Subject: Spray drone fed from our own pump

Hello,

We hire out spraying equipment to fruit growers and glasshouse owners. Their crews wash roofs and wet tall trees from lifts, which is slow and risky. We want an electric multirotor drone with a fixed, forward-pointing spray lance, fed with water through a hose that hangs down to our pump. It needs no tank.

It must hold up 100 kg of hose and water for six minutes on a charge, and spray at least 250 l/min with 10 bar at its inlet. Our hoses have Storz 32 couplings. It works outdoors, in its own spray and in wind up to 12 m/s, and must be protected to IP54. If one motor stops while the hose is full, it must still come down under control.

Crews take off from a pad 3.5 m square. Between jobs the drone travels in a van. Packed up, it must pass a door 1.3 m wide and 1.2 m high and be no longer than 1.8 m. Packing and unpacking must need no tools. Without the hose it may weigh 130 kg at most, ready to fly. One person changes the batteries in the field, so no battery may weigh more than 16 kg.

We expect to take 50 a year. This is a premium tool: reliability and easy repair come before price. The builder is a small machining and sheet-metal firm. It cannot lay up carbon fibre, and at this number we will pay for small, simple moulds only.

Please tell us how you would build it, and where you see risks.

Regards,
Equipment purchasing

## Design

**1. What a full hose asks of the rotors**

I allow 115 kg for the aircraft, so take-off is 215 kg, or 54 kg an arm with four arms. The hose hangs 350 mm behind the centre (decision 6). That moves the centre of mass 100 × 350 / 215 = 163 mm aft, and each rear arm lifts 64.5 kg. I size an arm for 99 kg, or 970 N, which leaves thrust for gusts and control.

**2. Eight rotors on four arms**

- Four single rotors would fit the pad, but the aircraft falls when one motor stops.
- Eight rotors in a flat ring survive that. With 1,524 mm rotors and 102 mm between tips, the ring sweeps 5.8 m, and the pad is 3.5 m.
- Four arms with two rotors each, back to back, sweep 3.15 m. The price is that each lower rotor works in the upper one's wash.

The motors stand 1,150 mm from the centre. Upper and lower rotors turn opposite ways, so their torques cancel.

**3. Direct drive, one motor per rotor**

A 60-inch rotor is slow enough to need no reducer. By estimate, a motor gives 20 N m at 1,830 rpm in level hover, 24 N m at the rear under the hose, and 38 N m at full thrust. The bought stator and magnet set is rated 30 N m and peaks at 38 for 30 s, so the rear motors hover at 80% of rating. At 2,500 rpm and 48 rpm/V the back EMF is 52 V, which leaves 16 V of the pack's 68.4 for current.

The shaft runs in two 6004 bearings. I estimate 85 N m of bending at 15 m/s of air speed. On 20 mm solid 420 stainless that is 32 × 85,000 / (π × 20³) = 108 MPa, and by estimate 157 at the fillet under its flange. The blades pivot on 14 mm pins and fold by hand. A wave spring gives about 0.6 N m of friction, so that they do not swing loosely.

**4. Where the arms fold**

Open, the aircraft is 1.83 m wide with its blades folded, so the arms must fold.

- A hinge at the frame leaves 845 mm of arm to swing. Folded along the frame it makes a 1.46 m package, too wide for the door. The hinge would carry 970 × 0.845 = 820 N m.
- A hinge 580 mm out carries 970 × 0.57 = 553 N m. All four arms fold 135° the same way round, like a pinwheel, into 1.10 m.

I take the second. The hinge is a milled 7075 fork and tongue on two stub pins, which leave the middle free for cables. The bushes stand 76 mm apart, so each pin carries about 7 kN, or nearer 6 once the arm's own weight is taken off.

**5. A hinge that should not rattle**

If one motor of a pair stops, the other twists the arm about the pin with up to 38 N m. Two disc-spring stacks push with 800 N at 50 mm from the pin, which is 40 N m, so the joint has no play while both motors run. Beyond that the heel moves 0.4 mm and lies solid. Springs 7.5% weak, as their standard allows, give only 37 N m, so the stacks need more preload; how much, and what it adds at the lever, has to be worked out. A hook lever compresses them over a roller and goes past centre. A spring plunger then snaps into the hook; its knob stands out while the hook rests on the pin, short of home. I estimate 40 N at the lever's lip.

**6. Lance and hose**

The lance is a 34.9 × 1.7 mm aluminium tube on two crossbars 700 mm apart. Its manifold sits on the rear bar, so the hose pulls on that bar and the legs, not on the lance. The cost is the load on the rear rotors. With 1,000 N in the middle of a 542 mm free span, the 25.4 × 3.2 mm 7075 bar sees 135 N m and 122 MPa.

The 12 mm jet passes 303 l/min at 10 bar in theory, and about 280 with losses. Its recoil of about 195 N needs a lean of 5° (195 / 2,110). A ribbed rubber bush in the front block should keep the lance's natural frequencies away from rotor speed.

**7. Frame without carbon work**

The builder cannot lay up carbon, so the arms are bought 60 × 54 mm tubes, bonded and cross-bolted into milled sockets. The centre is four aluminium box beams bonded to four milled corner nodes. Each node also takes an arm and a leg, so thrust and hose load meet in one piece.

**8. Batteries one person can change**

Six minutes at 33 kW takes 3.3 kWh. One pack that size would weigh well over 16 kg. Two packs of 30 Ah hold 4.1 kWh at 13.8 kg each. Each slides in sideways, finds a floating socket and is caught by a spring lock. Each has its own fuse and contactor, and each speed controller has its own fuse.

If one pack drops out, the other must give all 33 kW: 480 A, or 33,000 / 64.8 = 509 A when it is tired. The 6 Ah left in it after six minutes last 42 s at that. A slow 350 A fuse could open on the way down, and a contactor good for 1,000 A over 10 s falls 8% short in heat (10.0 against 10.9 million A²s). So each pack has a slow 500 A fuse, and a contactor that bears 550 A for 60 s. The socket runs 2% over its 500 A for those 42 s, after half load; its short-time rating covers only 10 s, so its maker must confirm this before release. By estimate the 35 mm² leads warm by 45 K in hover and by 58 K more on the way down; their silicone bears 180 °C.

**9. Leads through a folding arm, and water**

Four power leads and two signal leads run inside each arm. Rubber clamps grip them 142.5 mm apart across the hinge, and between these they bow toward the folding side to give slack. Foam liners keep them off the carbon. The controllers are potted; foam seals close the equipment bay.

**Making**

- Nodes, forks, tongues, latch levers, blade hubs: milled 7075. Motor mounts, manifold, saddles: milled 6061.
- Motor bases, bells, shafts, pins: turned.
- Belly, deck, battery hangers and trays: laser-cut 5052, bent at simple angles.
- Legs: 6061 tube, bent in T4 temper, then aged to T6. Leg sockets: welded 6061.
- Crossbar clamps: PA6-GF30 from small open-and-shut moulds, 200 of each hand a year.
- Nose cover: vacuum-formed ASA. Rear cover, antenna pods, cradles, lead covers: nylon powder, no tooling.
- Bought: carbon tubes and blades, stators and magnet rings, bearings, controllers, packs, contactors, fuses, hose coupling.

**Assembly and service**

1. Bond nodes and beams; fit the belly with its electrics.
2. Bond in the inner tubes; add forks and cradles.
3. Build each outer arm, draw in its leads, then fit the motors from the base outward.
4. Pass the leads into the bay and pin the arm.
5. Bolt on legs, crossbars and lance, then the battery holders.
6. Screw down every lug while the bay is open; fit the deck, power board and covers.
7. Check each motor's direction, then fit blades and packs.

A controller comes off with its motor in place. The power case opens by four screws, once the rear cover and its four are off.

**Check against the brief**

- 100 kg for six minutes: to be tested; it uses 80% of the stored energy.
- 250 l/min at 10 bar: to be tested; about 280 expected.
- Storz 32: fitted, but it faces down with its sealing face 171 mm above the ground. The hose needs a swivel elbow at its own end; one with Storz 32 at both ends comes in the box.
- Wind of 12 m/s, and IP54: to be tested.
- One motor stopped: missed, and to be tested once mended. With a rear motor out, I estimate 134 kg of rear lift against 129 needed. This is the thinnest margin, and 4% are too little for gusts and control. At first it also takes nearly the motors' peak torque, which they bear for 30 s. The descent from 90 m takes 40, though the load eases as hose comes to lie on the ground. The hose must hang under the centre instead, from a bearer between the crossbars, so that the rear needs only 215 / 2 = 107.5 kg. The bearer adds weight, and the lance's feed and natural frequencies have to be worked out anew, as has the torque that each motor must then hold all the way down.
- Pad of 3.5 m: met, 3.15 m.
- Van: met. 1.10 m wide (1.23 with latch levers left open) of 1.3, 1.08 m high of 1.2, 1.56 m long of 1.8 with the lance on. This holds while the folded blades lie along the arms. Nothing locks a rotor, so the crew must strap the blades down for the drive. Four hook-and-loop straps for this come in the box: each goes once round the arm's tube, inboard of the controllers, and then round the blades.
- No tools: met for arms, blades and packs.
- 130 kg: about 115 kg by estimate, which the lift allows for. To be weighed.
- 16 kg a battery: met, 13.8 kg.
- Price, and the builder's hours for 50 a year: not costed.

Other weak spots: no switch tells the pilot that an arm is locked, only the lever and the plunger's knob. Each fork needs a switch that closes only with hook and plunger home, and no motor may start until all four are closed; that costs one more lead an arm. The plunger's pin stands just as high with the lever open, so hook and pin must both be sensed. Where the sensors sit, and how their lead reaches the bay, has to be worked out.

If one pack drops out at the end of a flight, the aircraft must be down within 42 s. The flight controller therefore starts the descent by itself, at 2.5 m/s and at 0.5 over the last 2.5 m. It also keeps the aircraft below 90 m, which is as high as 100 kg of full 32 mm hose reach at an estimated 1.1 kg/m. The descent then takes 87.5 / 2.5 + 2.5 / 0.5 = 40 s, and hose that comes to lie on the ground lightens the load on the way. The 2 s to spare are too few for an aged pack or a slow start, so the height limit must come down as the charge does; how far is still to be calculated. Whether a pack so low still gives 509 A is to be tested.

**What could still drop a full hose**

The model that follows lacks three changes: hose bearer, latch switches and more preload in the hinge springs. All three hold up its release. The elbow, the straps and the flight controller's settings for descent and height aren't in it yet either.

design.py (build123d, millimetres) builds the pieces and their assembly, and ends with product, the parts list, where each made piece names the folder of its shop programs. Its other words: bodies: what moves as one, the first standing still; joins: how the copies of a body hold; joints: a tree, each at 0 in the pose drawn; stops: copies that meet at the end of a range; cables: drawn only; order: each copy with the way it comes from, and how far; show: about six seconds of the product at work; bends: pressed aside as the other moves; carries: the load of its use; yearly: how many are made in a year; spec: the ratings, loads, sizes and flows of such a product; drives: what moves each axis; tools: tool points with their payload; balances: it walks, flies, swims or balances. Part 1 of 4:

FILE: design.py
"""Coaxial octocopter with a forward lance: four folding arms, eight direct-drive rotors, two packs."""

import functools
from math import cos, pi, radians, sin, sqrt, tan

from build123d import *


# Layout. Heights of the airframe count from the arms' axes; along an arm, distances count from the centre.
AXIS_HEIGHT = 890
ARM_ANGLES = (225, 315, 45, 135)  # front left, front right, rear right, rear left
CORNERS = ((-1, -1), (1, -1), (1, 1), (-1, 1))
HINGE_AT, MOTOR_AT = 580, 1150
TUBE_SEAT, TUBE_D, TUBE_BORE = 60, 59.9, 54  # standard 60 x 54 carbon tube; a glass outer ply keeps its carbon off the aluminium
BOND_SEAT = 60.2  # beaded epoxy, injected at the bolt holes, keeps a bond line of 0.15; the bolts go in wet with sealant
CLEAR = {3: 3.4, 4: 4.5, 5: 5.5, 6: 6.6, 8: 9}  # ISO 273 clearance holes
CLINCH_D, STANDOFF_D, PRESS = 5.4, 4.2, 0.03  # seats of an M4 clinch nut and an M3 standoff; how much smaller a dowel's seat is reamed
THIN, SKIN, STOUT, THICK, SLAB = 1.52, 2.28, 3.04, 4.76, 9.53  # stock sheet
BOARD_T, BOARD_R, PACK_VOLTS = 1.6, 4, 68.4

# Centre frame
FRAME = 171  # centre to the middle of a beam
BEAM_W, BEAM_H, BEAM_WALL, BEAM_L = 38.1, 63.5, 3.18, 230
BEAM_SCREWS, BEAM_SCREW_OUT, BEAM_PORT = (83, 97), 9.5, 25
NODE_AT = FRAME * sqrt(2)
NODE_H, NODE_W, NODE_MOUTH, NODE_SEAT = 76, 74, 63, -7
NODE_FLANGE, NODE_LIP, NODE_LUG, NODE_SEAM = 8, 5, 18, 3.2
NODE_WAY, CABLE_WAY, BOLT_SINK = 50, 43, 4.5
SPIGOT_L, SPIGOT_PLAY = 40, 0.2  # bonded: 5 MPa in the bond line at a beam's peak of 450 N m
LEG_BOLTS = ((-24, 33), (-24, -33), (48, 0))
FLOOR, ROOF = -BEAM_H / 2, BEAM_H / 2
DECK_TOP = ROOF + SKIN
PLATE_HALF, PLATE_NECK, PLATE_CORNER, SEAL_T = 160, 113, 153, 1
FOAM_T, FOAM_SQUEEZE, STRIP_AT, STRIP_W, STRIP_T = 6, 2, 31, 16, 15
RIB_X, RIB_TIP, RIB_TOP, RIB_BOLTS, RIB_SCREWS = 72, -296, 28, (-20, 20), (-235, -280)

# Covers
NOSE_WALL, HOOD_WALL, COVER_DRAFT = 2.6, 2.5, 3
BOND_LINE, POD_LIP, POD_LIP_GAP = 0.4, 4, 0.15  # a lip along a pod's foot sets its bond line on the formed cover
NOSE_FRONT, NOSE_BACK, NOSE_HALF, NOSE_RIM, NOSE_STEP = -344, -104, 163, -34, 42
NOSE_SCREWS, NOSE_SCREW_Z = (-248, -276), -16
TOWER_AT, TOWER_TOP = (181, -142), 94
ANTENNA_D, ANTENNA_H, ANTENNA_Z, ANTENNA_LEAD = 28, 36, 54, (128, 48)  # the lead has 16 to turn in above the node
HOOD_FRONT, HOOD_BACK, HOOD_HALF, HOOD_TOP, HOOD_RIM = 108, 252, 128, 99, 42
HOOD_SCREWS = ((-100, 203), (100, 203), (-78, 236), (78, 236))
BRACKET_AT, BRACKET_W, BRACKET_H, BRACKET_L, BRACKET_BEND = (92, -305), 88, 41, 36, 7.5

POWER_AT, POWER_W, POWER_L, POWER_H, POWER_FINS, FIN_H, FIN_FOOT = 160, 116, 124, 52, 14, 10, 22
POWER_WALL, POWER_CEILING, POWER_EAR, CASE_SEAL_W, CASE_SEAL_T, CASE_REBATE = 5, 39, 5, 3, 3, 2  # 15 over the tallest plug for its lead to turn in
PAD_AT, PAD_SIZE, PAD_T, CONVERTER_H = 16, (24, 34), 2, 16.7  # the 2.5 pad is squeezed to 2 on the largest converter
POWER_SCREWS = [(x, y) for x in (-65, 65) for y in (-45, 45)]
BOARD_AT, POWER_BOARD, POWER_HOLES, STANDOFF_L = 171, (96, 88), [(x, y) for x in (-42, 42) for y in (-38, 38)], 8
SLOT_AT, SLOT_L, SLOT_W, LEAD_GRIP_T = 112, 84, 16, 2  # the power board's leads come up through the deck here, plugs first
LANES = {"bus": ((0,), 2.5), "nose": ((6, -6), 4), "stop": ((12, -12), 3), "sockets": ((18, -18), 3.5), "coils": ((24, -24), 3.5),
         "returns": ((30, -30), 2.5), "taps": ((36, -36), 2.5)}  # places along the slot, and the leads' diameter
HUB_AT, HUB_BOARD, HUB_HOLES = -238, (130, 66), [(x, y) for x in (-60, 60) for y in (-28, 28)]
BAR_AT, BAR_L, BAR_W, BAR_T, BAR_SCREWS, CARRIER_H = 100, 204, 16, 6.35, ((-75, 15), (75, 15)), 14  # the minus bar
# Place and heading of each lug on one side of it: a screw for every lead
RETURN_STUD, ARM_STUDS, PACK_STUD = (8, 90), ((24, 60), (41, 60), (59, -90), (75, -90)), (92, -45)
CARRIER_SCREWS, LUG_L, LUG_T = ((-94, 18), (94, 18)), 28, 2
# DIN 6796 conical washers, as pressed flat. They give back 0.2 to 0.3, so that copper which settles or warms keeps its load
CONICAL = {5: (11, 5.3, 1.2), 6: (14, 6.4, 1.5), 8: (18, 8.4, 2)}
FEED_AT, FEED_POST, POST_H, UNIT_SCREWS = -25, 11, 20, 18  # the plus bar lies on the posts of contactors and fuse blocks
CONTACTOR_X, CONTACTOR_POST, FUSE_X, FUSE_POST = 84, 36, 132, 30
BRANCH_IN, BRANCH_OUT, BRANCHES = -22, 20, (-33, -11, 11, 33)
PACK_PORTS, PACK_PORT_D, PACK_LEAD_D, SOCKET_PORT = ((FUSE_X, 24), (FUSE_X, 55)), 20, 11, (FUSE_X, 82)  # plus, minus; pilot and data
BUTTON_D, BUTTON_L, LAMP_PORT = 12, 19, (112, -228)  # the stop button looks aft from the cross beam, in an M12 x 0.75 thread
PILOT_AT, RADAR_AT, RECEIVER_AT, CAMERA_AT, ALTIMETER_AT = (0, -303), (-92, -316), (-105, -272), (0, -212), (-82, 45)
CAMERA_PORT, LINK_AT, LINK_STUD = (12, -200), (90, -211), 14

# Landing gear
LEG_D, LEG_WALL, LEG_BEND = 31.75, 2.1, 80
LEG_TOP = (177, 190, -NODE_H / 2 - SLAB)
LEG_LEAN, LEG_RAKE, LEG_START, LEG_BOLT_AT = 18.5, 17, 12, 75
SLEEVE_D, SLEEVE_BORE, SLEEVE_L = 41.275, 32.075, 105
JOINER_D, JOINER_BORE, JOINER_L, SKID_BOLT_AT = 27.3, 22.225, 140, 45
FOOT_D, FOOT_L, FOOT_AT = 41, 180, 85
LEG_DROP = (AXIS_HEIGHT + LEG_TOP[2] - FOOT_D / 2) / cos(radians(LEG_LEAN))
CROSS_D, CROSS_WALL, CROSS_Z = 25.4, 3.2, -543
TEE_D, TEE_HALF, TEE_REACH, TEE_SEAT, TEE_BOLT, TEE_LUG = 40, 52, 72, 24, 56, (-26, 41)
TEE_SOCKET_D, TEE_GAP, TEE_EAR, TEE_PAD, WEB_SCREWS = 33.5, 0.6, 4.6, 20.5, ((37, 24.5), (22, -25))
RAIL_W, RAIL_WALL, FRONT_RAIL, REAR_RAIL = 19.05, 1.6, (49, 265), (64, 175)
RAIL_Z, RAIL_BOLT = -(CROSS_D + RAIL_W) / 2, 140
FRONT_CLIPS, REAR_CLIPS, CLIP_W, CLIP_TOP = (-220, -105, 105, 220), (-105, 105), 13, 19
LAMPS_AT, LAMP_L, LAMP_FACE, LENS_Z, LED_PITCH, LEDS, LAMP_BOARD = (340, 712), 178, 21, 23, 18, 9, (170, 11)
LAMP_SPREAD = 42  # one row of a lamp looks ahead, the other so much inboard
TIES_AT, LAMP_CABLE_D = (170, 465), 3

# Lance
LANCE_D, LANCE_WALL, LANCE_WAY, LANCE_DROP, LANCE_TIP = 34.925, 1.7, 35.3, 48, -1010
PORT, PORT_PITCH, PORT_L, PORT_DEPTH, WATERWAY, SEAL_D, SEAL_DEPTH = 30, 1.5, 13, 18, 23, 35, 1.6  # M30 x 1.5, O-ring 30 x 2
BLOCK_W, BLOCK_L, BLOCK_H, CAP_H, CLAMP_GAP = 94, 46, 105, 22, 0.5
BLOCK_SCREWS = [(x, y) for x in (-35, 35) for y in (-18, 18)]
# A ribbed rubber bush of 45 N/mm carries the lance in its block. That puts the first mode at 16 to 18 Hz and the second over 65, either side of
# the rotors' 21 to 42; the lance sags 0.4 and has 3 of room all round
BLOCK_WAY, BLOCK_POCKET, LANCE_SEAT, LANCE_BUSH_T, LANCE_RIB, LANCE_RIBS, LANCE_SQUEEZE = 41, 35, 56, 6, 3, 6, 0.6
MANIFOLD_W, MANIFOLD_L, MANIFOLD_H, WELL_DEPTH = 122, 96, 80, 6
MANIFOLD_SCREWS = [(x, y) for x in (-29, 29) for y in (-20, 20)]
FERRULE_L, FERRULE_SEAT, NOZZLE_L, MOUTH_D, MOUTH_L = 42, 6, 135, 18, 6
JET_D, THROAT_AT = 12, 35  # 280 l/min and 195 N of recoil at 10 bar

# Batteries
PACK_IN, PACK_BAND, PACK_HEAD, PACK_OUT, PACK_HALF, PACK_TOP, PACK_BOTTOM = 166, 214, 334, 376, 155, -267, -541
PACK_NOSE, PACK_LOCK, LOCK_SEAT, LOCK_FLARE, SOCKET_Z, SOCKET_SCREWS = 198, 312, 8.3, 0.8, -400, 42
GUIDE_Z, GUIDE_H, GUIDE_T, GUIDE_SCREWS, PACK_PLAY = -320, 12, 6, (228, 304), 0.6  # high up, so that a pack goes in one way only and cannot tip
TRAY_HALF, TRAY_FLOOR, TRAY_H, TRAY_IN = PACK_HALF - STOUT - 0.2, -535, 250, 174
TRAY_SCREWS = [(186, z) for z in (-305, -375, -445, -515)]
BRACE_Y, BRACE_SCREWS, BRACE_POST, BRACE_BAR, HANGER_WINDOW = 104, (-54, -125, -235), 14, 7, (-250, -75)

# Arm hinge, from the pin's station
PIN_Y, FOLD, FORK_H, FORK_GAP, SOCKET_D = 15, 135, 90, 70, 68
FORK_MOUTH, FORK_SEAT, FORK_NECK, FORK_ROOT, FORK_TIP, FORK_BOLT = -132, -78, -88, -72, 65, -110
HEEL, CHEEK_Y, CHEEK_TOP, EAR_STEP, EAR_TIP_T = -26, -44, 28, 24, 5
TONGUE_H, TONGUE_FLANGE, TONGUE_SEAT, TONGUE_MOUTH, TONGUE_BOLT, TONGUE_BAND, BAND_D = 68, 72, 84, 140, 95, 122, 65.6
SHOULDER_D, SHOULDER_L, FLANGE_HOLES, FLANGE_HOLE_D = 73, 4, ((-35, -29), (-35, 29)), 9
PIN_D, JOURNAL_D, BUSH_D, PIN_HEAD_D, PIN_HEAD_Z, LATCH_PIN_D = 16, 18, 22, 25, 42.5, 8  # 6 kN a pin at full thrust
CABLE_SLOT, E_CLIP_D, E_CLIP_T, E_CLIP_Z = 21, 12, 1.3, 19.4  # DIN 6799, 12
# Two stacks of disc springs, squeezed by 0.8, pull the shut latch with 800 N: 40 N m about the pin. After 0.4 more the heel lies solid
STOPS, STOP_BORE, STOP_L, HEEL_GAP, DISCS, STACK_H = ((-35, -17), (-35, 17)), 13, 5, 0.4, 6, 5.2
LATCH_AT, CATCH_AT, LATCH_WEB, LATCH_SLOT, LATCH_SWING = (52, -33), (-40, -35.5), 14, 7.7, 100
ROLLER_D, ROLLER_W, PIN_PLAY, LEVER_BUSH_D, LEVER_BUSH_L = 24, 15, 0.03, 10, 12  # NATR 8
SHANK_L, SHANK_FLOOR, SHANK_SINK_D = 50, -22, 14  # lever and roller turn on ISO 7379 shoulder screws, which come out from above with the arm folded
SHANK_TOP = SHANK_FLOOR + SHANK_L
HOOK_W, HOOK_TIP, SAFETY_AT, PLUNGER_D, PLUNGER_STROKE = 17, 12, (-60.5, -34), 6, 6
CRADLE_AT, COLLAR_L, CRADLE_WALL, JAW_W, JAW_H, JAW_MOUTH = 120, 34, 4, 26, 92, -24
COLLAR_CUT = -15.5  # opens the collar by 61: unbolted and slid inboard, the cradle lifts off the tube
GRIP_D, GRIPS = 10, ((-14, -34.5), (-14, 34.5))  # rubber cords past the folded arm's centre hold it with 40 N m or more
CLAMPS_AT, CLAMP_T, POWER_LANE, SIGNAL_LANE = (-77.5, 70), 5, (9, 6), 15.5
POWER_BOWS, SIGNAL_BOWS = (27, 16), (34, 8)  # slack for the fold, between the clamps: on its outside, on its inside
# No lead touches carbon or a bolt: foam lines the tubes, a sleeve covers each cross bolt, and a trim each window's edge
LINER_BORE, INNER_LINER, OUTER_LINER, BOLT_SLEEVE_D = 35, (302, 155), (687, 370), 10  # a liner's start and length
WINDOW_AT, WINDOW_L, WINDOW_W, WINDOW_R, TRIM_T, TRIM_LIP = -26, 40, 30, 12, 1.5, 2.5  # from the motor's axis

# Motor pod, from the motor's axis
MOUNT_IN, MOUNT_OUT, MOUNT_W, MOUNT_H, MOUNT_SEAT, MOUNT_FLANGE, MOUNT_WALL = -75, 90, 78, 70, 10, 8, 2.5
MOUNT_SCREWS, MOUNT_SCREW_Y = (-62, -16, 30, 76), 45.5  # tightened to 2 N m, which the tube bears
MOUNT_DOWEL, DOWEL_D, DOWEL_DEPTH = 85, 5, 41
MOUNT_VENTS, MOUNT_VENT_Z, MOUNT_VENT_D = (-48, 25), 26, 3.5
LEDGE_SCREWS, COVER_SCREWS = ((-86, -28), (-86, 28)), ((-116, -28), (-116, 28))
SHELF, SADDLE_AT, SADDLE_L, SADDLE_SCREW = 40.5, -250, 33, 20
ESC_AT, ESC_L, ESC_W, ESC_H, ESC_EAR, ESC_RIBS = -220, 124, 76, 45, 10, 10
ESC_Z = SHELF + STOUT
ESC_SCREWS = [(x, y) for x in (-67, 67) for y in (-28, 28)]
PLUGS, PLUG_L, PLUG_NOSE = {"supply": (30, 13, 8.5), "signal": (12, 8, 20.5), "phases": (38, 12, 32)}, 22, 8  # width, height, level

# Motor, heights from the mount's face
PILOT_D, BASE_PCD, BASE_FLOOR, BASE_H = 50, 80, 5, 40
BEARING_D, SHAFT_D, BEARING_W, BEARINGS_Z = 42, 20, 12, (-1, 24)  # 6004
STATOR_BORE, STATOR_D, STATOR_Z, STATOR_H, SLOTS, POLES = 130, 178, 13, 25, 36, 42
RING_D, RING_BORE, RING_Z, RING_TOP = 192, 187, 6, 51
FLANGE_D, FLANGE_TOP, FLANGE_T, HUB_PCD, BELL_TOP, SPOKES = 52, 48, 6, 40, 60, 12
# The shaft is solid where it bends, and runs into its flange by a fillet: 85 N m at 15 m/s give 108 MPa, 157 at the fillet, against an endurance
# of 300. The end screw, tightened to 12 kN, lets the inner rings share it
SHAFT_FILLET, SHAFT_BORE, SHAFT_BORE_L = 3, 15, 17
END_WASHER_D, END_WASHER_T, END_WASHER_RIM, END_WASHER_SEAT = 26, 8, 3, 15
DISC_D, DISC_T = 204, 1.21
HUB_Z = BELL_TOP + DISC_T
BLADE_AT, BLADE_Z, ROOT_W, ROOT_T, WASHER_T, BLADE_PIN_D, PIN_SINK, BOSS_TOP = 62, 85, 38, 18, 1, 14, 3, 108
HEEL_PLAY = 0.4  # between a blade's heel and the hub's wall
ROOT_PLAY, SPRING_D, SPRING_BORE, SPRING_T, SPRING_H = 0.4, 28, 20, 0.5, 1.5  # the screw clamps the pin solid; a wave spring gives 0.6 N m of friction
HUB_TOP, HUB_COVER_Z, HUB_FLOOR = BLADE_Z - ROOT_T / 2 - WASHER_T, BLADE_Z + ROOT_T / 2 + WASHER_T + ROOT_PLAY, 67
# Blade stations: span, leading edge, trailing edge, pitch, thickness, rise, how far the section has become an aerofoil
BLADE_ROWS = ((22, -18, 18, 0, 17, 0, 0), (50, -21, 21, 5, 16, 0, 0.3), (90, -33, 29, 13, 14, 1, 0.75), (135, -48, 39, 16, 13, 2, 1),
              (190, -54, 43, 16, 12, 2, 1), (290, -50, 41, 14, 10.5, 2, 1), (400, -40, 36, 12, 9, 3, 1), (510, -29, 30, 11, 7.5, 4, 1),
              (610, -19, 22, 9, 6, 5, 1), (675, -15, 13, 8, 4.5, 6, 1), (700, -14, 2, 8, 3, 7, 1))

UP, DOWN, EAST, WEST, BACK, FRONT = (0, 0, 1), (0, 0, -1), (1, 0, 0), (-1, 0, 0), (0, 1, 0), (0, -1, 0)
CUT, ON_BASE = Mode.SUBTRACT, (Align.CENTER, Align.CENTER, Align.MIN)


# Features that many pieces share


def level(z):
    return Plane.XY.offset(z)


def station(x):
    """The plane across X at x: its sketches are in (y, z), and it extrudes toward +X."""
    return Plane.YZ.offset(x)


def flank(y):
    """The plane across Y at y: its sketches are in (x, z), and it extrudes toward -Y."""
    return Plane.XZ.offset(-y)


def plan(corners, plane=Plane.XY):
    """A sketch through corners (x, y) or (x, y, radius)."""
    with BuildSketch(plane) as sketch:
        Polygon(*[corner[:2] for corner in corners], align=None)
        for x, y, radius in (corner for corner in corners if len(corner) == 3):
            fillet(sketch.vertices().sort_by_distance((x, y, 0))[0], radius)
    return sketch.sketch


def oblong(x0, x1, y0, y1, radius=0, plane=Plane.XY):
    return plan([(x, y, radius) if radius else (x, y) for x, y in ((x0, y0), (x1, y0), (x1, y1), (x0, y1))], plane)


def both_sides(half, axis="x"):
    """The corners of an outline that is symmetric in x (or y), from those of one half."""
    return [*half, *[(-c[0], *c[1:]) if axis == "x" else (c[0], -c[1], *c[2:]) for c in reversed(half)]]


def rounds(d, length, points, way=UP, mode=Mode.ADD):
    with Locations(*[Plane(point, z_dir=way) for point in points]):
        Cylinder(d / 2, length, align=ON_BASE, mode=mode)


def holes(d, depth, points, way=DOWN):
    rounds(d, depth, points, way, CUT)


def spin(profile, mode=Mode.ADD):
    """Revolves corners (radius, z) about Z."""
    revolve(plan(profile, Plane.XZ), Axis.Z, mode=mode)


def at_z(spots, z):
    return [(x, y, z) for x, y in spots]


def bolt_circle(d, count=4, first=45):
    return [(d / 2 * cos(radians(first + k * 360 / count)), d / 2 * sin(radians(first + k * 360 / count))) for k in range(count)]


def mirrored(spots):
    return [(side * spot[0], *spot[1:]) for side in (-1, 1) for spot in spots]


def sector(inner, outer, count, spoke, radius, z):
    """The windows between count spokes, the first of which lies along X."""
    with BuildSketch(level(z)) as window:
        Circle(outer)
        Circle(inner, mode=CUT)
        with PolarLocations(outer / 2 + 5, count):
            Rectangle(outer, spoke, mode=CUT)
        fillet(window.vertices(), radius)
    return window.sketch


def tube(d, wall, length):
    with BuildPart() as part:
        rounds(d, length, [(0, 0, 0)], EAST)
        holes(d - 2 * wall, length, [(0, 0, 0)], EAST)
    return part.part


def faceted(facets, radius, inset=0):
    """A convex body, symmetric in x, inside facets (point, outward normal), with rounded creases."""
    with BuildPart() as core:
        Box(900, 900, 400)
        for point, normal in facets:
            for side in (1, -1) if normal[0] else (1,):
                face = Plane((side * point[0], *point[1:]), z_dir=(side * normal[0], *normal[1:]))
                split(bisect_by=face.offset(-radius), keep=Keep.BOTTOM)
        offset(amount=radius - inset, kind=Kind.ARC)
    return core.part


def bent(thickness, width, height, plane, length, angle=90, radius=None):
    """A channel of sheet, open toward +y of its plane: width over the webs' roots, bent at one thickness unless a radius is given."""
    lean, radius = tan(radians(angle - 90)), radius or thickness
    half, wall = width / 2, thickness / cos(radians(angle - 90))
    outline = both_sides([(half, 0, radius + thickness), (half - lean * height, height)])
    outline[2:2] = [(half - lean * height - wall, height), (half - lean * thickness - wall, thickness, radius),
                    (wall + lean * thickness - half, thickness, radius), (wall + lean * height - half, height)]
    extrude(plan(outline, plane), amount=length)


# Centre frame


def on_beam(along, out, side=1):
    """A place on a corner node, from the way along one of its beams and outward across it."""
    return (out - along) / sqrt(2), side * (out + along) / sqrt(2)


def make_corner_node():
    shoulder, half, relief = FRAME - BEAM_L / 2, BEAM_W / 2, 6.5
    spigot_w, spigot_h = half - BEAM_WALL - SPIGOT_PLAY, BEAM_H / 2 - BEAM_WALL - SPIGOT_PLAY
    with BuildPart() as node:
        back, cheek, lip = NODE_MOUTH - NODE_FLANGE, NODE_W / 2, NODE_W / 2 + NODE_LIP
        flange = [(NODE_MOUTH, lip, 3), (back, lip, 3), (back - NODE_LIP, cheek, 10)]
        outline = [*flange, (*on_beam(NODE_W / sqrt(2) - half, half), 10), on_beam(shoulder, half), on_beam(shoulder, -half)]
        extrude(plan(both_sides(outline, "y")), amount=NODE_H / 2, both=True)
        lug = [(back + 3, 0), (back + 3, lip), (back - 6, lip, 3), (back - 6 - NODE_LIP, cheek, 10), (back - 18, cheek), (back - 18, 0)]
        for side in (1, -1):
            extrude(plan([(x, side * y, *radius) for x, y, *radius in lug]), amount=NODE_LUG / 2, both=True)
        extrude(oblong(back, back + NODE_SEAM, -lip, lip, plane=level(NODE_H / 2 - 0.6)), amount=1, mode=CUT)
        for side in (1, -1):
            tip = shoulder + SPIGOT_L
            spigot = [on_beam(shoulder, spigot_w, side), (*on_beam(tip, spigot_w, side), 2), (*on_beam(tip, -spigot_w, side), 2), on_beam(shoulder, -spigot_w, side)]
            extrude(plan(spigot), amount=spigot_h, both=True)
            holes(2 * relief, 2 * spigot_h, at_z([on_beam(shoulder + relief, w, side) for w in (spigot_w, -spigot_w)], spigot_h))
            window = [on_beam(at, out, side) + (6.4,) for at, out in ((shoulder + 15, 3), (tip - 3, 3), (tip - 3, 3 - spigot_w), (shoulder + 15, 3 - spigot_w))]
            extrude(plan(window), amount=spigot_h, both=True, mode=CUT)
            screws = [on_beam(FRAME - at, BEAM_SCREW_OUT, side) for at in BEAM_SCREWS]
            holes(5, 16, at_z(screws, spigot_h))
            holes(5, 16, at_z(screws, -spigot_h), UP)
        tube_seat(NODE_MOUTH, NODE_SEAT, 120, NODE_WAY)
        extrude(oblong(-46, -12, -22, 22, 6.5, level(-NODE_H / 2)), amount=10, mode=CUT)  # lightening pocket
        holes(CLEAR[6], NODE_H, at_z(LEG_BOLTS, NODE_H / 2))
        holes(11, BOLT_SINK, at_z(LEG_BOLTS, NODE_H / 2))
    return node.part


def tube_seat(mouth, floor, way_length, way_d=CABLE_WAY):
    """A socket along X for an arm tube, with its lead-in and the cable way behind it."""
    way, radius = (1 if floor > mouth else -1), BOND_SEAT / 2
    profile = [(mouth, 0), (mouth, radius + 0.8), (mouth + way * 0.8, radius), (floor, radius), (floor, way_d / 2),
               (mouth + way * way_length, way_d / 2), (mouth + way * way_length, 0)]
    revolve(plan(profile), Axis.X, mode=CUT)


def make_side_beam():
    with BuildPart() as beam:
        with BuildSketch(Plane.YZ):
            Rectangle(BEAM_W, BEAM_H)
            Rectangle(BEAM_W - 2 * BEAM_WALL, BEAM_H - 2 * BEAM_WALL, mode=CUT)
        extrude(amount=BEAM_L / 2, both=True)
        holes(CLEAR[5], BEAM_H, mirrored([(at, BEAM_SCREW_OUT, ROOF) for at in BEAM_SCREWS]))
    return beam.part


def make_cross_beam():
    """The bay's rear wall: its outer face has only the stop button's thread, which the button seals."""
    with BuildPart() as beam:
        add(make_side_beam())
        holes(BEAM_PORT, BEAM_WALL, [(0, -BEAM_W / 2, 0)], BACK)
        holes(BUTTON_D, BEAM_WALL, [(0, BEAM_W / 2, 0)], FRONT)
    return beam.part


def make_nose_beam():
    with BuildPart() as beam:
        add(make_side_beam())
        holes(BEAM_PORT, BEAM_W, [(0, -BEAM_W / 2, 0)], BACK)
        holes(CLEAR[5], BEAM_W, mirrored([(RIB_X, -BEAM_W / 2, z) for z in RIB_BOLTS]), BACK)
    return beam.part


def make_nose_rib():
    # Two of them tie the nose's floor to the beam, so that it does not ring with the rotors at 30 to 42 Hz
    root = -FRAME - BEAM_W / 2
    with BuildPart() as rib:
        extrude(plan([(root, FLOOR), (root, RIB_TOP), (root - 16, RIB_TOP, 5), (RIB_TIP, FLOOR + 12, 5), (RIB_TIP, FLOOR)], station(0)), amount=SLAB / 2, both=True)
        extrude(plan([(root - 19, FLOOR + 14, 3), (root - 19, RIB_TOP - 11, 3), (RIB_TIP + 21, FLOOR + 14, 3)], station(0)), amount=SLAB / 2, both=True, mode=CUT)
        holes(5, 15, [(0, root, z) for z in RIB_BOLTS], FRONT)
        holes(4, 11, [(0, y, FLOOR) for y in RIB_SCREWS], UP)
    return rib.part


CROSS_SCREWS = [(x * at, y * (FRAME + BEAM_SCREW_OUT)) for x, y in CORNERS for at in BEAM_SCREWS]
SIDE_SCREWS = [(x * (FRAME + BEAM_SCREW_OUT), y * at) for x, y in CORNERS for at in BEAM_SCREWS]
FRAME_EDGE = FRAME + BEAM_W / 2
PLATE_WAIST = both_sides([(PLATE_NECK, -PLATE_CORNER), (PLATE_CORNER, -PLATE_NECK), (PLATE_HALF, -PLATE_NECK)], "y")
BULKHEAD_TOP = 68


def make_deck():
    """Lid of the frame; its front edge is bent up to close the nose."""
    with BuildPart() as deck:
        outline = [(PLATE_NECK, -FRAME_EDGE), *PLATE_WAIST, (PLATE_NECK, 215), (80, HOOD_BACK + 6, 10)]
        extrude(plan(both_sides(outline), level(ROOF)), amount=SKIN)
        back = -FRAME_EDGE - SKIN
        bulkhead = [(-FRAME_EDGE + 1, ROOF), (back - SKIN, ROOF, 2 * SKIN), (back - SKIN, BULKHEAD_TOP), (back, BULKHEAD_TOP), (back, DECK_TOP, SKIN), (-FRAME_EDGE + 1, DECK_TOP)]
        extrude(plan(bulkhead, station(0)), amount=PLATE_NECK, both=True)
        holes(CLEAR[5], SKIN, at_z(CROSS_SCREWS, DECK_TOP))
        holes(CLINCH_D, SKIN, at_z([*HOOD_SCREWS, *[(x, POWER_AT + y) for x, y in POWER_SCREWS]], DECK_TOP))
        holes(STANDOFF_D, SKIN, [(x, BOARD_AT + y, DECK_TOP) for x, y in POWER_HOLES])
        extrude(oblong(-SLOT_L / 2, SLOT_L / 2, SLOT_AT - SLOT_W / 2, SLOT_AT + SLOT_W / 2, 5, level(ROOF)), amount=SKIN, mode=CUT)
        with BuildSketch(level(ROOF)):  # strap slots and accessory holes
            with Locations(*mirrored([(10, 4), (10, 22)])):
                SlotOverall(12, 5)
            with Locations(*mirrored([(37, -8)])):
                SlotOverall(30, 4, rotation=90)
            with Locations(*mirrored([(57, -4), (57, -60)])):
                Circle(2.25)
        extrude(amount=SKIN, mode=CUT)
    return deck.part


def make_slot_seal():
    # Under the deck's slots and holes, so that no water drips on the bus bars
    with BuildPart() as seal:
        extrude(oblong(-66, 66, -68, 32, 6), amount=SEAL_T)
    return seal.part


def make_lead_grip():
    # Under the deck's slot: grips each lead, so that none hangs on its plug. They are pushed in through its slit
    with BuildPart() as grip:
        extrude(oblong(-SLOT_L / 2 - 8, SLOT_L / 2 + 8, -SLOT_W / 2 - 8, SLOT_W / 2 + 8, 6), amount=LEAD_GRIP_T)
        Box(SLOT_L - 2, 0.6, LEAD_GRIP_T, align=ON_BASE, mode=CUT)
        for places, d in LANES.values():
            holes(d - 0.2, LEAD_GRIP_T, [(x, 0, LEAD_GRIP_T) for x in places])
    return grip.part


def bay_seal(width):
    """A foam ring that stands so far into the bay, and is pressed against beams and nodes."""
    def octagon(inset):
        side, corner = FRAME - BEAM_W / 2 - inset, BEAM_L / 2 - inset * (1.3 if inset > 0 else 0.4)
        return plan(both_sides([(corner, -side), (side, -corner), (side, corner), (corner, side)]))

    with BuildPart() as seal:
        extrude(octagon(-FOAM_SQUEEZE), amount=FOAM_T)
        extrude(octagon(width), amount=FOAM_T, mode=CUT)
    return seal.part


def make_deck_seal():
    # Under the deck's rim
    return bay_seal(FOAM_T)


def make_belly_seal():
    # On the belly's rim, narrow enough to pass the fuses
    return bay_seal(FOAM_T - FOAM_SQUEEZE)


BULKHEAD = -FRAME_EDGE - 2 * SKIN


def make_nose_seal():
    # A foam arch on the bulkhead, pressed by the nose cover and both nodes
    half = [(78, 75.5), (157.5, 62, 7), (158.5, NODE_H / 2 - 1), (145, NODE_H / 2 - 1), (145, FLOOR), (100, FLOOR), (100, DECK_TOP + 3)]
    with BuildPart() as seal:
        extrude(plan(both_sides(half), flank(BULKHEAD)), amount=FOAM_T)
        holes(2.5, FOAM_T, mirrored([(ANTENNA_LEAD[0], BULKHEAD, ANTENNA_LEAD[1])]), FRONT)
        for x, z in mirrored([ANTENNA_LEAD]):  # the antennas' leads are pushed in through slits
            extrude(oblong(x - 0.3, x + 0.3, z, BULKHEAD_TOP + 10, plane=flank(BULKHEAD)), amount=FOAM_T, mode=CUT)
    return seal.part


def make_side_seal():
    # Between a node and the nose cover's edge
    with BuildPart() as strip:
        Box(STRIP_W, STRIP_T, NODE_H)
    return strip.part


BELLY_Z = FLOOR - SKIN
LIP_HALF, LIP_H, LIP_FROM, LIP_TO = NOSE_HALF - NOSE_WALL, 30, -238, -286
SKIRT_OUT = (cos(radians(COVER_DRAFT)), 0, sin(radians(COVER_DRAFT)))
SKIRT_SCREWS = [(NOSE_HALF - (NOSE_SCREW_Z - NOSE_RIM) * tan(radians(COVER_DRAFT)), y, NOSE_SCREW_Z) for y in NOSE_SCREWS]
LINK_Y = FEED_AT - 2 * CONTACTOR_POST
CONTACTOR_AT, FUSE_AT, BLOCKS_AT = (CONTACTOR_X, LINK_Y + CONTACTOR_POST), (FUSE_X, LINK_Y + FUSE_POST), [FEED_AT + end * (FEED_POST - BRANCH_IN) for end in (-1, 1)]
UNIT_HOLES = [(x, y + end * UNIT_SCREWS) for x, y in mirrored([CONTACTOR_AT, FUSE_AT]) for end in (-1, 1)] + mirrored([(UNIT_SCREWS, y) for y in BLOCKS_AT])
CARRIER_HOLES, RIB_HOLES = [(x, BAR_AT + y) for x, y in CARRIER_SCREWS], mirrored([(RIB_X, y) for y in RIB_SCREWS])
BRACKET_HOLES = [(-22, 0), (22, 0)]


def skirt_holes(d):
    for side in (-1, 1):
        way = Vector(-side * SKIRT_OUT[0], 0, -SKIRT_OUT[2])
        holes(d, 8, [Vector(side * x, y, z) - way for x, y, z in SKIRT_SCREWS], way)


def make_belly():
    # Floor of the frame and of the nose, with a lip at each side for the nose cover
    with BuildPart() as belly:
        edge = LIP_HALF - 8
        outline = [(68, NOSE_FRONT + 6), (134, NOSE_FRONT + 19), (edge, LIP_TO - 4), (edge, LIP_FROM + 4), (PLATE_NECK, -196), *PLATE_WAIST, (PLATE_NECK, FRAME_EDGE)]
        extrude(plan(both_sides(outline), level(BELLY_Z)), amount=SKIN)
        bent(SKIN, 2 * LIP_HALF, LIP_H, Plane((0, LIP_FROM, BELLY_Z), x_dir=EAST, z_dir=FRONT), LIP_FROM - LIP_TO, 90 + COVER_DRAFT)
        skirt_holes(CLINCH_D)
        holes(CLEAR[5], SKIN, at_z(CROSS_SCREWS, FLOOR))
        holes(CLEAR[4], SKIN, at_z([*UNIT_HOLES, *CARRIER_HOLES, *RIB_HOLES, *[(BRACKET_AT[0] + x, BRACKET_AT[1] + y) for x, y in BRACKET_HOLES]], FLOOR))
        holes(STANDOFF_D, SKIN, [(x, HUB_AT + y, FLOOR) for x, y in HUB_HOLES])
        holes(PACK_PORT_D, SKIN, at_z(mirrored(PACK_PORTS), FLOOR))
        holes(8, SKIN, at_z([*mirrored([LAMP_PORT, SOCKET_PORT]), CAMERA_PORT, ALTIMETER_AT], FLOOR))
        holes(8.4, SKIN, at_z(mirrored([LINK_AT]), FLOOR))
    return belly.part


def make_bracket():
    """Fork for a gimbal or searchlight under the nose."""
    with BuildPart() as bracket:
        bent(THICK, BRACKET_W, BRACKET_H, Plane((0, -BRACKET_L / 2, 0), x_dir=EAST, z_dir=BACK), BRACKET_L, radius=BRACKET_BEND)
        holes(4, THICK, at_z(BRACKET_HOLES, 0))
        holes(CLEAR[5], BRACKET_W, [(-BRACKET_W / 2, 0, 11 - BRACKET_H)], EAST)
    return bracket.part


# Covers

DRAFT = tan(radians(COVER_DRAFT))
NOSE_FACETS = [((0, NOSE_FRONT, NOSE_RIM), (0, -1, DRAFT)), ((72, NOSE_FRONT, NOSE_RIM), (0.18, -1, DRAFT)),
               ((143, -334, NOSE_RIM), (1, -0.5, 1.2 * DRAFT)), ((NOSE_HALF, -290, NOSE_RIM), (1, 0, DRAFT)),
               ((0, -343, 39), (0, -1, 1)), ((66, -343, 39), (0.18, -1, 1)),
               ((0, -321, 61), (0, -0.125, 1)), ((78, -321, 61), (0.17, -0.125, 1)),
               ((0, NOSE_BACK + 45, NOSE_RIM), (0, 1, 0.15))]


def make_nose_cover():
    with BuildPart() as cover:
        add(faceted(NOSE_FACETS, 9))
        add(faceted(NOSE_FACETS, 9, NOSE_WALL), mode=CUT)
        split(bisect_by=level(NOSE_RIM), keep=Keep.TOP)
        rear_edge = [(73, -150, 9), (75, NOSE_BACK), (102, NOSE_BACK), (124, -114, 20), (200, -118), (200, 0)]
        extrude(plan(both_sides(rear_edge)), amount=150, both=True, mode=CUT)
        extrude(oblong(-228, 0, -100, NOSE_STEP, 5, station(0)), amount=200, both=True, mode=CUT)
        skirt_holes(CLEAR[4])
    return cover.part


def make_right_pod():
    """Shoulder and tower for a satellite antenna, bonded to the nose cover."""
    foot = [(150, -240), (166, -240, 4), (200, -200, 10), (201, -136, 18), (180, -121), (150, -121)]
    top = [(150, -222), (163, -222, 4), (197, -190, 10), (199, -137, 17), (179, -123), (150, -123)]
    with BuildPart() as pod:
        loft([plan(foot, level(NOSE_STEP)), plan(top, level(NOSE_STEP + 15))], ruled=True)
        with Locations((*TOWER_AT, NOSE_STEP + 2)):
            Cone(17.6, 16.6, TOWER_TOP - NOSE_STEP - 2, align=ON_BASE)
        fillet(pod.edges().sort_by(Axis.Z)[-1], 4)
        add(faceted(NOSE_FACETS, 9, -POD_LIP_GAP), mode=CUT)
        with BuildPart(mode=CUT):
            add(faceted(NOSE_FACETS, 9, -BOND_LINE))
            split(bisect_by=level(NOSE_STEP + POD_LIP), keep=Keep.TOP)
        holes(ANTENNA_D + 0.4, ANTENNA_Z + ANTENNA_H - NOSE_STEP, [(*TOWER_AT, NOSE_STEP)], UP)
    return pod.part


def make_left_pod():
    with BuildPart() as pod:
        add(mirror(make_right_pod(), Plane.YZ, mode=Mode.PRIVATE))
    return pod.part


HOOD_BROW = ((0, HOOD_FRONT + 1, 86), (0, -0.75, 1))
HOOD_FACETS = [((0, HOOD_FRONT, HOOD_RIM), (0, -1, 0.02)), ((HOOD_HALF, 150, HOOD_RIM), (1, 0, 0.04)), HOOD_BROW,
               ((0, 150, HOOD_TOP), (0, 0, 1)), ((58, 150, HOOD_TOP), (0.11, 0, 1)), ((0, 150, HOOD_TOP), (0, 0.47, 1)),
               ((0, HOOD_BACK, HOOD_RIM), (0, 1, 0.04)), ((HOOD_HALF, 190, HOOD_RIM), (1, 0.6, 0.04))]


def make_rear_cover():
    with BuildPart() as cover:
        add(faceted(HOOD_FACETS, 4))
        add(faceted(HOOD_FACETS, 4, HOOD_WALL), mode=CUT)
        split(bisect_by=level(HOOD_RIM), keep=Keep.TOP)
        with BuildPart(mode=Mode.PRIVATE) as posts:
            rounds(13, 70, at_z([*HOOD_SCREWS, *mirrored([(80, 128)])], DECK_TOP))
            add(faceted(HOOD_FACETS, 4, 1), mode=Mode.INTERSECT)
        add(posts.part)
        holes(CLEAR[4], 5, at_z(HOOD_SCREWS, DECK_TOP), UP)
        holes(8.6, 70, at_z(HOOD_SCREWS, DECK_TOP + 5), UP)
        half, top = POWER_W / 2 + 2, DECK_TOP + POWER_H + 1.5
        extrude(oblong(-half, half, 0, top, plane=flank(HOOD_BACK + 1)), amount=160, mode=CUT)
        extrude(plan(both_sides([(HOOD_HALF - 4, HOOD_RIM), (84, 58)]), flank(HOOD_FRONT + 6)), amount=10, mode=CUT)
        brow = Plane(HOOD_BROW[0], x_dir=EAST, z_dir=HOOD_BROW[1])
        extrude(oblong(-half, half, -5, 25, plane=brow), amount=-1, mode=CUT)  # a sunk panel over the fins
    return cover.part


# Electrics


PAD_Z, PAD_Y = STANDOFF_L - SKIN + CONVERTER_H + PAD_T, BOARD_AT + PAD_AT - POWER_AT


def case_room(grow=0):
    x, y = POWER_W / 2 - POWER_WALL + grow, POWER_L / 2 - POWER_WALL + grow
    return oblong(-x, x, -y, y, 6.5 + grow)


def make_power_case():
    """A lid over the power board: four screws from above free it, and leave every plug and fuse in the open. A boss cools the largest converter."""
    fin, ear_x, ear_y = 2.2, POWER_SCREWS[-1][0] + 6, POWER_SCREWS[-1][1] + 7
    pitch = (POWER_W - fin) / (POWER_FINS - 1)
    with BuildPart() as case:
        Box(POWER_W, POWER_L, POWER_H, align=ON_BASE)
        ear = both_sides([(POWER_W / 2, -POWER_L / 2), (POWER_W / 2, -ear_y, 7), (ear_x, -ear_y, 4)], "y")
        extrude(plan(both_sides(ear)), amount=POWER_EAR)  # under the rear cover
        with Locations((0, 0, POWER_H - FIN_H)), GridLocations(pitch, 0, POWER_FINS - 1, 1):
            Box(pitch - fin, POWER_L, FIN_H, align=ON_BASE, mode=CUT)
        with BuildSketch(flank(-POWER_L / 2)):  # the fins run on down the front
            with Locations((0, POWER_H)), GridLocations(pitch, 0, POWER_FINS - 1, 1):
                SlotOverall(2 * (POWER_H - FIN_FOOT), pitch - fin, rotation=90)
        extrude(amount=-2, mode=CUT)
        extrude(case_room(), amount=POWER_CEILING, mode=CUT)
        extrude(case_room(CASE_SEAL_W + 0.5), amount=CASE_REBATE, mode=CUT)
        with Locations((0, PAD_Y, PAD_Z)):
            Box(*PAD_SIZE, POWER_CEILING - PAD_Z, align=ON_BASE)
        holes(CLEAR[4], POWER_EAR, at_z(POWER_SCREWS, POWER_EAR))
    return case.part


def make_case_seal():
    # Foam in the power case's rebate, squeezed by a third on the deck
    with BuildPart() as seal:
        extrude(case_room(CASE_SEAL_W), amount=CASE_SEAL_T)
        extrude(case_room(), amount=CASE_SEAL_T, mode=CUT)
    return seal.part


def board(size, screws):
    with BuildPart() as bare:
        extrude(oblong(-size[0] / 2, size[0] / 2, -size[1] / 2, size[1] / 2, BOARD_R), amount=BOARD_T)
        if screws:
            holes(3.2, BOARD_T, at_z(screws, BOARD_T))
    return bare.part


def make_power_board():
    return board(POWER_BOARD, POWER_HOLES)


def make_hub_board():
    return board(HUB_BOARD, HUB_HOLES)


def make_led_board():
    return board(LAMP_BOARD, ())


def make_gap_pad():
    with BuildPart() as pad:
        Box(*PAD_SIZE, PAD_T + 0.5, align=ON_BASE)
    return pad.part


def make_bus_carrier():
    with BuildPart() as carrier:
        extrude(oblong(-BAR_L / 2 - 3, BAR_L / 2 + 3, -BAR_W / 2 - 3, CARRIER_SCREWS[0][1] + 6, 5), amount=CARRIER_H)
        extrude(oblong(4 - BAR_L / 2, BAR_L / 2 - 4, -4, 4, 3.5, level(CARRIER_H)), amount=-3, mode=CUT)  # for the terminal screws' tips
        holes(3.3, CARRIER_H - 3, at_z(BAR_SCREWS, CARRIER_H))  # blind: these screws are live
        holes(3.3, CARRIER_H, at_z(CARRIER_SCREWS, CARRIER_H))
    return carrier.part


def make_bus_bar():
    """Minus. Its M6 screws fit no plus lug, so that no lead goes to the wrong pole."""
    end, half, (ear_x, ear_y) = BAR_L / 2, BAR_W / 2, BAR_SCREWS[1]
    with BuildPart() as bar:
        ear = [(ear_x + 6, half, 2), (ear_x + 6, ear_y + 6, 4), (ear_x - 6, ear_y + 6, 4), (ear_x - 6, half, 2)]
        extrude(plan(both_sides([(end, -half, 3), (end, half, 3), *ear])), amount=BAR_T)
        holes(6, BAR_T, mirrored([(x, 0, BAR_T) for x, angle in (RETURN_STUD, *ARM_STUDS, PACK_STUD)]))
        holes(CLEAR[4], BAR_T, at_z(BAR_SCREWS, BAR_T))
    return bar.part


FEED_POSTS = [(-CONTACTOR_X, 0), (CONTACTOR_X, 0), (0, -FEED_POST), (0, FEED_POST)]


def make_feed_bar():
    """Plus, from both contactors to both fuse blocks."""
    end, tab = CONTACTOR_X + 11, FEED_POST + 11
    with BuildPart() as bar:
        extrude(plan(both_sides([(14, -tab, 3), (24, -12, 5), (end, -12, 3), (end, 12, 3), (24, 12, 5), (14, tab, 3)])), amount=STOUT)
        holes(CLEAR[8], STOUT, at_z(FEED_POSTS, STOUT))
    return bar.part


def make_fuse_link():
    with BuildPart() as link:
        extrude(oblong(CONTACTOR_X - 11, FUSE_X + 11, -11, 11, 3), amount=STOUT)
        holes(CLEAR[8], STOUT, [(CONTACTOR_X, 0, STOUT), (FUSE_X, 0, STOUT)])
    return link.part


def cable_lug(stud, barrel):
    with BuildPart() as lug:
        extrude(oblong(-stud - 1, 16, -stud - 1, stud + 1, 4), amount=LUG_T)
        rounds(barrel, LUG_L - 12, [(12, 0, barrel / 2)], EAST)
        holes(stud + 0.4, LUG_T, [(0, 0, LUG_T)])
    return lug.part


POST_DEPTH, CONTACTOR_H, TAP_H = 14, 46, 34
CONTACTOR_POSTS, FUSE_POSTS = ([(0, -y), (0, y)] for y in (CONTACTOR_POST, FUSE_POST))
BRANCH_POSTS, BRANCH_TAP = [(BRANCH_OUT, y) for y in BRANCHES], (2, 44)


def terminal_base(half_x, half_y, posts):
    """A unit's moulded base with its tapped posts, by their threads."""
    extrude(oblong(-half_x, half_x, -half_y, half_y, 5), amount=POST_H - 6)
    for d, spots in posts.items():
        rounds(2 * d + 2, POST_H, at_z(spots, 0))
        holes(d, POST_DEPTH, at_z(spots, POST_H))
    holes(4, 8, [(0, -UNIT_SCREWS, 0), (0, UNIT_SCREWS, 0)], UP)


def make_contactor():
    with BuildPart() as unit:
        terminal_base(22, 46, {8: CONTACTOR_POSTS})
        extrude(oblong(-22, 22, -22, 22, 10, level(POST_H - 6)), amount=CONTACTOR_H - POST_H + 6)
    return unit.part


def make_fuse():
    """The small fuse on top guards the lead to the power board."""
    with BuildPart() as unit:
        terminal_base(15, 44, {8: FUSE_POSTS})
        extrude(oblong(-11, 11, -17, 17, 3, level(POST_H - 6)), amount=14)
        extrude(oblong(-3, 3, -8, 8, 1, level(POST_H)), amount=TAP_H - POST_H)
    return unit.part


def make_fuse_block():
    with BuildPart() as unit:
        terminal_base(32, 48, {8: [(BRANCH_IN, 0)], 5: BRANCH_POSTS})
        with Locations(*[(BRANCH_TAP[0], y, POST_H - 6) for y in BRANCHES]):
            Box(18, 12, 10, align=ON_BASE)
        with Locations((*BRANCH_TAP, POST_H - 6)):
            Box(16, 5, TAP_H - POST_H + 6, align=ON_BASE)
    return unit.part


def make_link_antenna():
    with BuildPart() as antenna:
        spin([(0, -LINK_STUD), (4, -LINK_STUD), (4, 0), (7, 0), (7, 5), (5, 8), (4.5, 34, 3), (0, 34)])
    return antenna.part


def plunger(seat, seat_l, barrel_l, flats=0, flare=0):
    """The fixed part of a spring plunger: Z into the piece that it sits in."""
    with BuildPart() as body:
        rounds(seat, seat_l, [(0, 0, 0)])
        rounds(11, barrel_l, [(0, 0, 0)], DOWN)
        if flats:
            with BuildSketch():
                RegularPolygon(flats / 2, 6, major_radius=False)
            extrude(amount=-5)
        if flare:
            with Locations((0, 0, seat_l - flare)):
                Cone(seat / 2, seat / 2 + flare, flare, align=ON_BASE)
        holes(PLUNGER_D + 0.1, 2 * PLUNGER_STROKE, [(0, 0, seat_l)])
        holes(4.1, seat_l + barrel_l, [(0, 0, seat_l)])
    return body.part


def plunger_pin(seat_l, barrel_l, tip):
    r, shoulder = PLUNGER_D / 2, seat_l - PLUNGER_STROKE
    with BuildPart() as pin:
        spin([(0, tip), (r - 1.5, tip), (r, tip - 1.5), (r, shoulder), (2, shoulder), (2, -barrel_l), (5.5, -barrel_l), (5.5, -barrel_l - 5), (9, -barrel_l - 8),
              (9, -barrel_l - 12, 2), (0, -barrel_l - 12)])
    return pin.part


def sealed_unit(length, width, height, fins=0, lens=0):
    with BuildPart() as unit:
        extrude(oblong(-length / 2, length / 2, -width / 2, width / 2, 4), amount=height)
        if fins:
            with Locations((0, 0, height - 4)), GridLocations(length / (fins + 2), 0, fins, 1):
                Box(3, width, 4, align=ON_BASE, mode=CUT)
        if lens:
            rounds(lens, 8, [(0, -width / 2, height / 2)], FRONT)
    return unit.part


def sealed_round(d, height):
    with BuildPart() as unit:
        rounds(d, height, [(0, 0, 0)])
    return unit.part


def grommet(hole, bore, wall=SKIN):
    r, lip = hole / 2, min(2, hole / 10)
    with BuildPart() as part:
        spin([(bore / 2, -lip), (r + lip, -lip), (r + lip, 0), (r, 0), (r, wall), (r + lip, wall), (r + lip, wall + lip), (bore / 2, wall + lip)])
    return part.part

def make_stop_button():
    with BuildPart() as button:
        spin([(0, -BUTTON_L), (5, -BUTTON_L), (5, -12), (BUTTON_D / 2, -12), (BUTTON_D / 2, 0), (8, 0), (8, 3), (4, 3), (4, 7), (10, 7), (10, 11, 3), (0, 12)])
    return button.part


# Landing gear. A leg lies in its plane: X fore or aft, Y down the plane, from where its axis meets the flange.

LEG_WAY = Vector(sin(radians(LEG_RAKE)), cos(radians(LEG_RAKE)), 0)
LEG_OUT = Vector(LEG_WAY.Y, -LEG_WAY.X, 0)
KNEE = Vector(LEG_DROP * tan(radians(LEG_RAKE)), LEG_DROP, 0)
SKID_MIDDLE = Vector(-LEG_TOP[1], LEG_DROP, 0)
SKID_END = SKID_MIDDLE + Vector(0.3, 0, 0)


def leg_plane(x, y):
    down = Vector(x * sin(radians(LEG_LEAN)), 0, -cos(radians(LEG_LEAN)))
    return Plane((x * LEG_TOP[0], y * LEG_TOP[1], LEG_TOP[2]), x_dir=(0, y, 0), z_dir=Vector(0, y, 0).cross(down))


def leg_axis(x, y):
    return leg_plane(x, y).from_local_coords(LEG_WAY) - leg_plane(x, y).origin


TEE_AT = (CROSS_Z - LEG_TOP[2]) / leg_axis(1, 1).Z
CROSS_X, CROSS_Y, _ = leg_plane(1, 1).from_local_coords(LEG_WAY * TEE_AT)
TEE_UP = Vector(leg_axis(1, 1).X, sqrt(1 - leg_axis(1, 1).X ** 2), 0)
TEE_OUT = Vector(TEE_UP.Y, -TEE_UP.X, 0)
SPLAY = -leg_axis(1, 1).Z  # cosine of a leg's angle from plumb
SLEEVE_MITRE = leg_axis(1, 1).get_angle(Vector(DOWN))


def tee_plane(x, y):
    return Plane((x * CROSS_X, y * CROSS_Y, CROSS_Z), x_dir=(-x, 0, 0), z_dir=Vector(x, 0, 0).cross(leg_axis(x, y)))


def on_tee(out, up):
    """A place on a tee, from the way out of its leg and up it."""
    return tuple(TEE_OUT * out + TEE_UP * up)[:2]


TEE_SCREWS = [*[on_tee(TEE_LUG[0], end * TEE_LUG[1]) for end in (-1, 1)], *WEB_SCREWS]


def sleeve_plane(x, y):
    """X down the leg, Y level and square to it."""
    way = leg_axis(x, y)
    return Plane(leg_plane(x, y).origin, x_dir=way, z_dir=way.cross(Vector(UP).cross(way)))


def bent_leg(x, y):
    across = leg_plane(x, y).to_local_coords(leg_plane(x, y).origin + tee_plane(x, y).z_dir)
    with BuildPart() as leg:
        with BuildLine() as path:
            FilletPolyline(LEG_WAY * LEG_START, KNEE, SKID_END, radius=LEG_BEND)
        with BuildSketch(Plane(LEG_WAY * LEG_START, z_dir=LEG_WAY)):
            Circle(LEG_D / 2)
            Circle(LEG_D / 2 - LEG_WALL, mode=CUT)
        sweep(path=path.line)
        holes(CLEAR[5], 40, [point + Vector(0, 0, 20) for point in (LEG_WAY * LEG_BOLT_AT, SKID_MIDDLE + Vector(SKID_BOLT_AT, 0, 0))])
        holes(CLEAR[5], 40, [LEG_WAY * TEE_AT - across * 20], across)  # the payload hangs on this bolt
    return leg.part


def make_leg_a():
    return bent_leg(1, 1)


def make_leg_b():
    return bent_leg(1, -1)


def leg_sleeve(x, y):
    across = sleeve_plane(x, y).to_local_coords(leg_plane(x, y).origin + leg_plane(x, y).z_dir)
    with BuildPart() as sleeve:
        with Locations((-20, 0, 0)):
            add(tube(SLEEVE_D, (SLEEVE_D - SLEEVE_BORE) / 2, SLEEVE_L + 20))
        split(bisect_by=Plane((0, 0, 0), z_dir=(SPLAY, 0, -sqrt(1 - SPLAY**2))), keep=Keep.TOP)
        holes(CLEAR[5], 50, [Vector(LEG_BOLT_AT, 0, 0) - across * 25], across)
    return sleeve.part


def make_leg_sleeve_a():
    return leg_sleeve(1, 1)


def make_leg_sleeve_b():
    return leg_sleeve(1, -1)


def make_leg_flange():
    with BuildPart() as flange:
        extrude(plan(both_sides([(-35, 43, 6), (26, 40, 15), (59, 20, 8)], "y")), amount=SLAB)
        holes(6, SLAB, at_z(LEG_BOLTS, SLAB))
    return flange.part


def make_leg_gusset():
    """In the plumb plane through the leg, inboard of the sleeve: X outward, Y up."""
    root, slope = -SLEEVE_D / 2 / SPLAY, tan(radians(SLEEVE_MITRE))
    with BuildPart() as gusset:
        extrude(plan([(root, 0), (root - 26, 0), (root - 26, -5), (root + 92 * slope - 5, -92), (root + 92 * slope, -92)]), amount=THICK / 2, both=True)
    return gusset.part


def make_skid_joiner():
    end, r = JOINER_L / 2, JOINER_D / 2
    with BuildPart() as joiner:
        spin(both_sides([(JOINER_BORE / 2, end), (r - 1, end), (r, end - 2)], "y"))
        holes(CLEAR[5], 40, [(0, 20, side * SKID_BOLT_AT) for side in (-1, 1)], FRONT)
    return joiner.part


def make_foot():
    """Rubber sleeve with a bead at each end; it is stretched over the skid."""
    bore, body, bead = LEG_D / 2 - 0.5, FOOT_D / 2 - 1.5, FOOT_D / 2
    half = [(bore, 0), (body, 0), (bead, 2), (bead, 14), (body, 16)]
    with BuildPart() as foot:
        spin([*half, *[(r, FOOT_L - z) for r, z in reversed(half)]])
    return foot.part


def tee_shell():
    """Half of the clamp between leg and crossbar; X along the crossbar."""
    with BuildPart() as tee:
        rounds(TEE_D, 2 * TEE_HALF, [TEE_UP * -TEE_HALF], TEE_UP)
        rounds(TEE_SOCKET_D, TEE_REACH, [(0, 0, 0)], EAST)
        ends = [on_tee(-40, -TEE_HALF), on_tee(30, -TEE_HALF), (TEE_REACH, -30), (TEE_REACH, 30), on_tee(30, TEE_HALF), on_tee(-40, TEE_HALF)]
        extrude(plan(ends, level(TEE_GAP)), amount=TEE_D, taper=1, mode=Mode.INTERSECT)
        extrude(plan([on_tee(18, -46), (TEE_REACH - 1, -15), (TEE_REACH - 1, 15), on_tee(18, 49)], level(TEE_GAP)), amount=TEE_EAR - TEE_GAP, taper=1)
        for up in (-TEE_LUG[1], TEE_LUG[1]):
            ear = [(*on_tee(-32, up - 6.5), 5), on_tee(-17, up - 7.5), on_tee(-17, up + 7.5), (*on_tee(-32, up + 6.5), 5)]
            extrude(plan(ear, level(TEE_GAP)), amount=TEE_EAR - TEE_GAP, taper=1)
        with Locations((0, 0, TEE_PAD - 4)):
            Cone(5.6, 5.4, 4, align=ON_BASE)
        holes(CLEAR[5], TEE_PAD, [(0, 0, TEE_PAD)])
        holes(LEG_D, 2 * TEE_HALF, [TEE_UP * -TEE_HALF], TEE_UP)
        holes(CROSS_D, TEE_REACH, [(TEE_REACH, 0, 0)], WEST)
        holes(CLEAR[4], TEE_D, [(TEE_BOLT, 0, TEE_D)])
    return tee.part


def make_tee_a():
    with BuildPart() as tee:
        add(tee_shell())
        holes(CLEAR[4], TEE_D, at_z(TEE_SCREWS, TEE_D))
    return tee.part


def make_tee_b():
    """The other hand, with bosses for thread-forming screws."""
    spots = [(x, -y) for x, y in TEE_SCREWS]
    with BuildPart() as tee:
        add(mirror(tee_shell(), Plane.XZ, mode=Mode.PRIVATE))
        with Locations(*at_z(spots, TEE_EAR)):
            Cone(4.4, 4.2, 7, align=ON_BASE)
        with Locations(*spots):
            Cone(1.75, 1.6, TEE_EAR + 7, align=ON_BASE, mode=CUT)
    return tee.part


CROSS_HALF = round(CROSS_X - TEE_SEAT)


def make_crossbar():
    plumb = tee_plane(1, 1).to_local_coords(tee_plane(1, 1).origin + Vector(UP))
    with BuildPart() as bar:
        with Locations((-CROSS_HALF, 0, 0)):
            add(tube(CROSS_D, CROSS_WALL, 2 * CROSS_HALF))
        holes(CLEAR[4], 40, mirrored([(CROSS_X - TEE_BOLT, 0, 20)]))
        holes(3, CROSS_D, mirrored([(RAIL_BOLT, 0, 0)]), -plumb)
    return bar.part


def rail(span):
    with BuildPart() as part:
        with BuildSketch(Plane.YZ):
            Rectangle(RAIL_W, RAIL_W)
            Rectangle(RAIL_W - 2 * RAIL_WALL, RAIL_W - 2 * RAIL_WALL, mode=CUT)
        extrude(amount=(span[1] - span[0]) / 2, both=True)
        holes(CLEAR[3], RAIL_WALL, [(RAIL_BOLT - sum(span) / 2, 0, RAIL_W / 2)])
        holes(8, RAIL_WALL, [(RAIL_BOLT - sum(span) / 2, 0, -RAIL_W / 2)], UP)  # the screw's head passes here
    return part.part


def make_front_rail():
    return rail(FRONT_RAIL)


def make_rear_rail():
    return rail(REAR_RAIL)


def make_rail_clip():
    """Hangs a rail under a crossbar, and has an eye for a hose tie. X is fore and aft, Y up."""
    half, seat = CROSS_D / 2 + 0.1, RAIL_Z - RAIL_W / 2
    with BuildPart() as clip:
        outline = [(half + 3, CLIP_TOP, 10), (half + 3, seat - 4, 5), (3, seat - 4, 4), (3, seat - 32, 2.5)]
        extrude(plan(both_sides(outline)), amount=CLIP_W / 2, both=True)
        window = [(half, half + 0.3, 9), (half, seat, 3.2)]
        extrude(plan(both_sides(window)), amount=CLIP_W / 2, both=True, mode=CUT)
        holes(7, 6, [(-3, seat - 15, 0)], EAST)
        holes(5, 8, [(0, CLIP_TOP, 0)], FRONT)
    return clip.part


LAMP_ROWS = [Rot(side * LAMP_SPREAD / 2, 0, 0) for side in (-1, 1)]
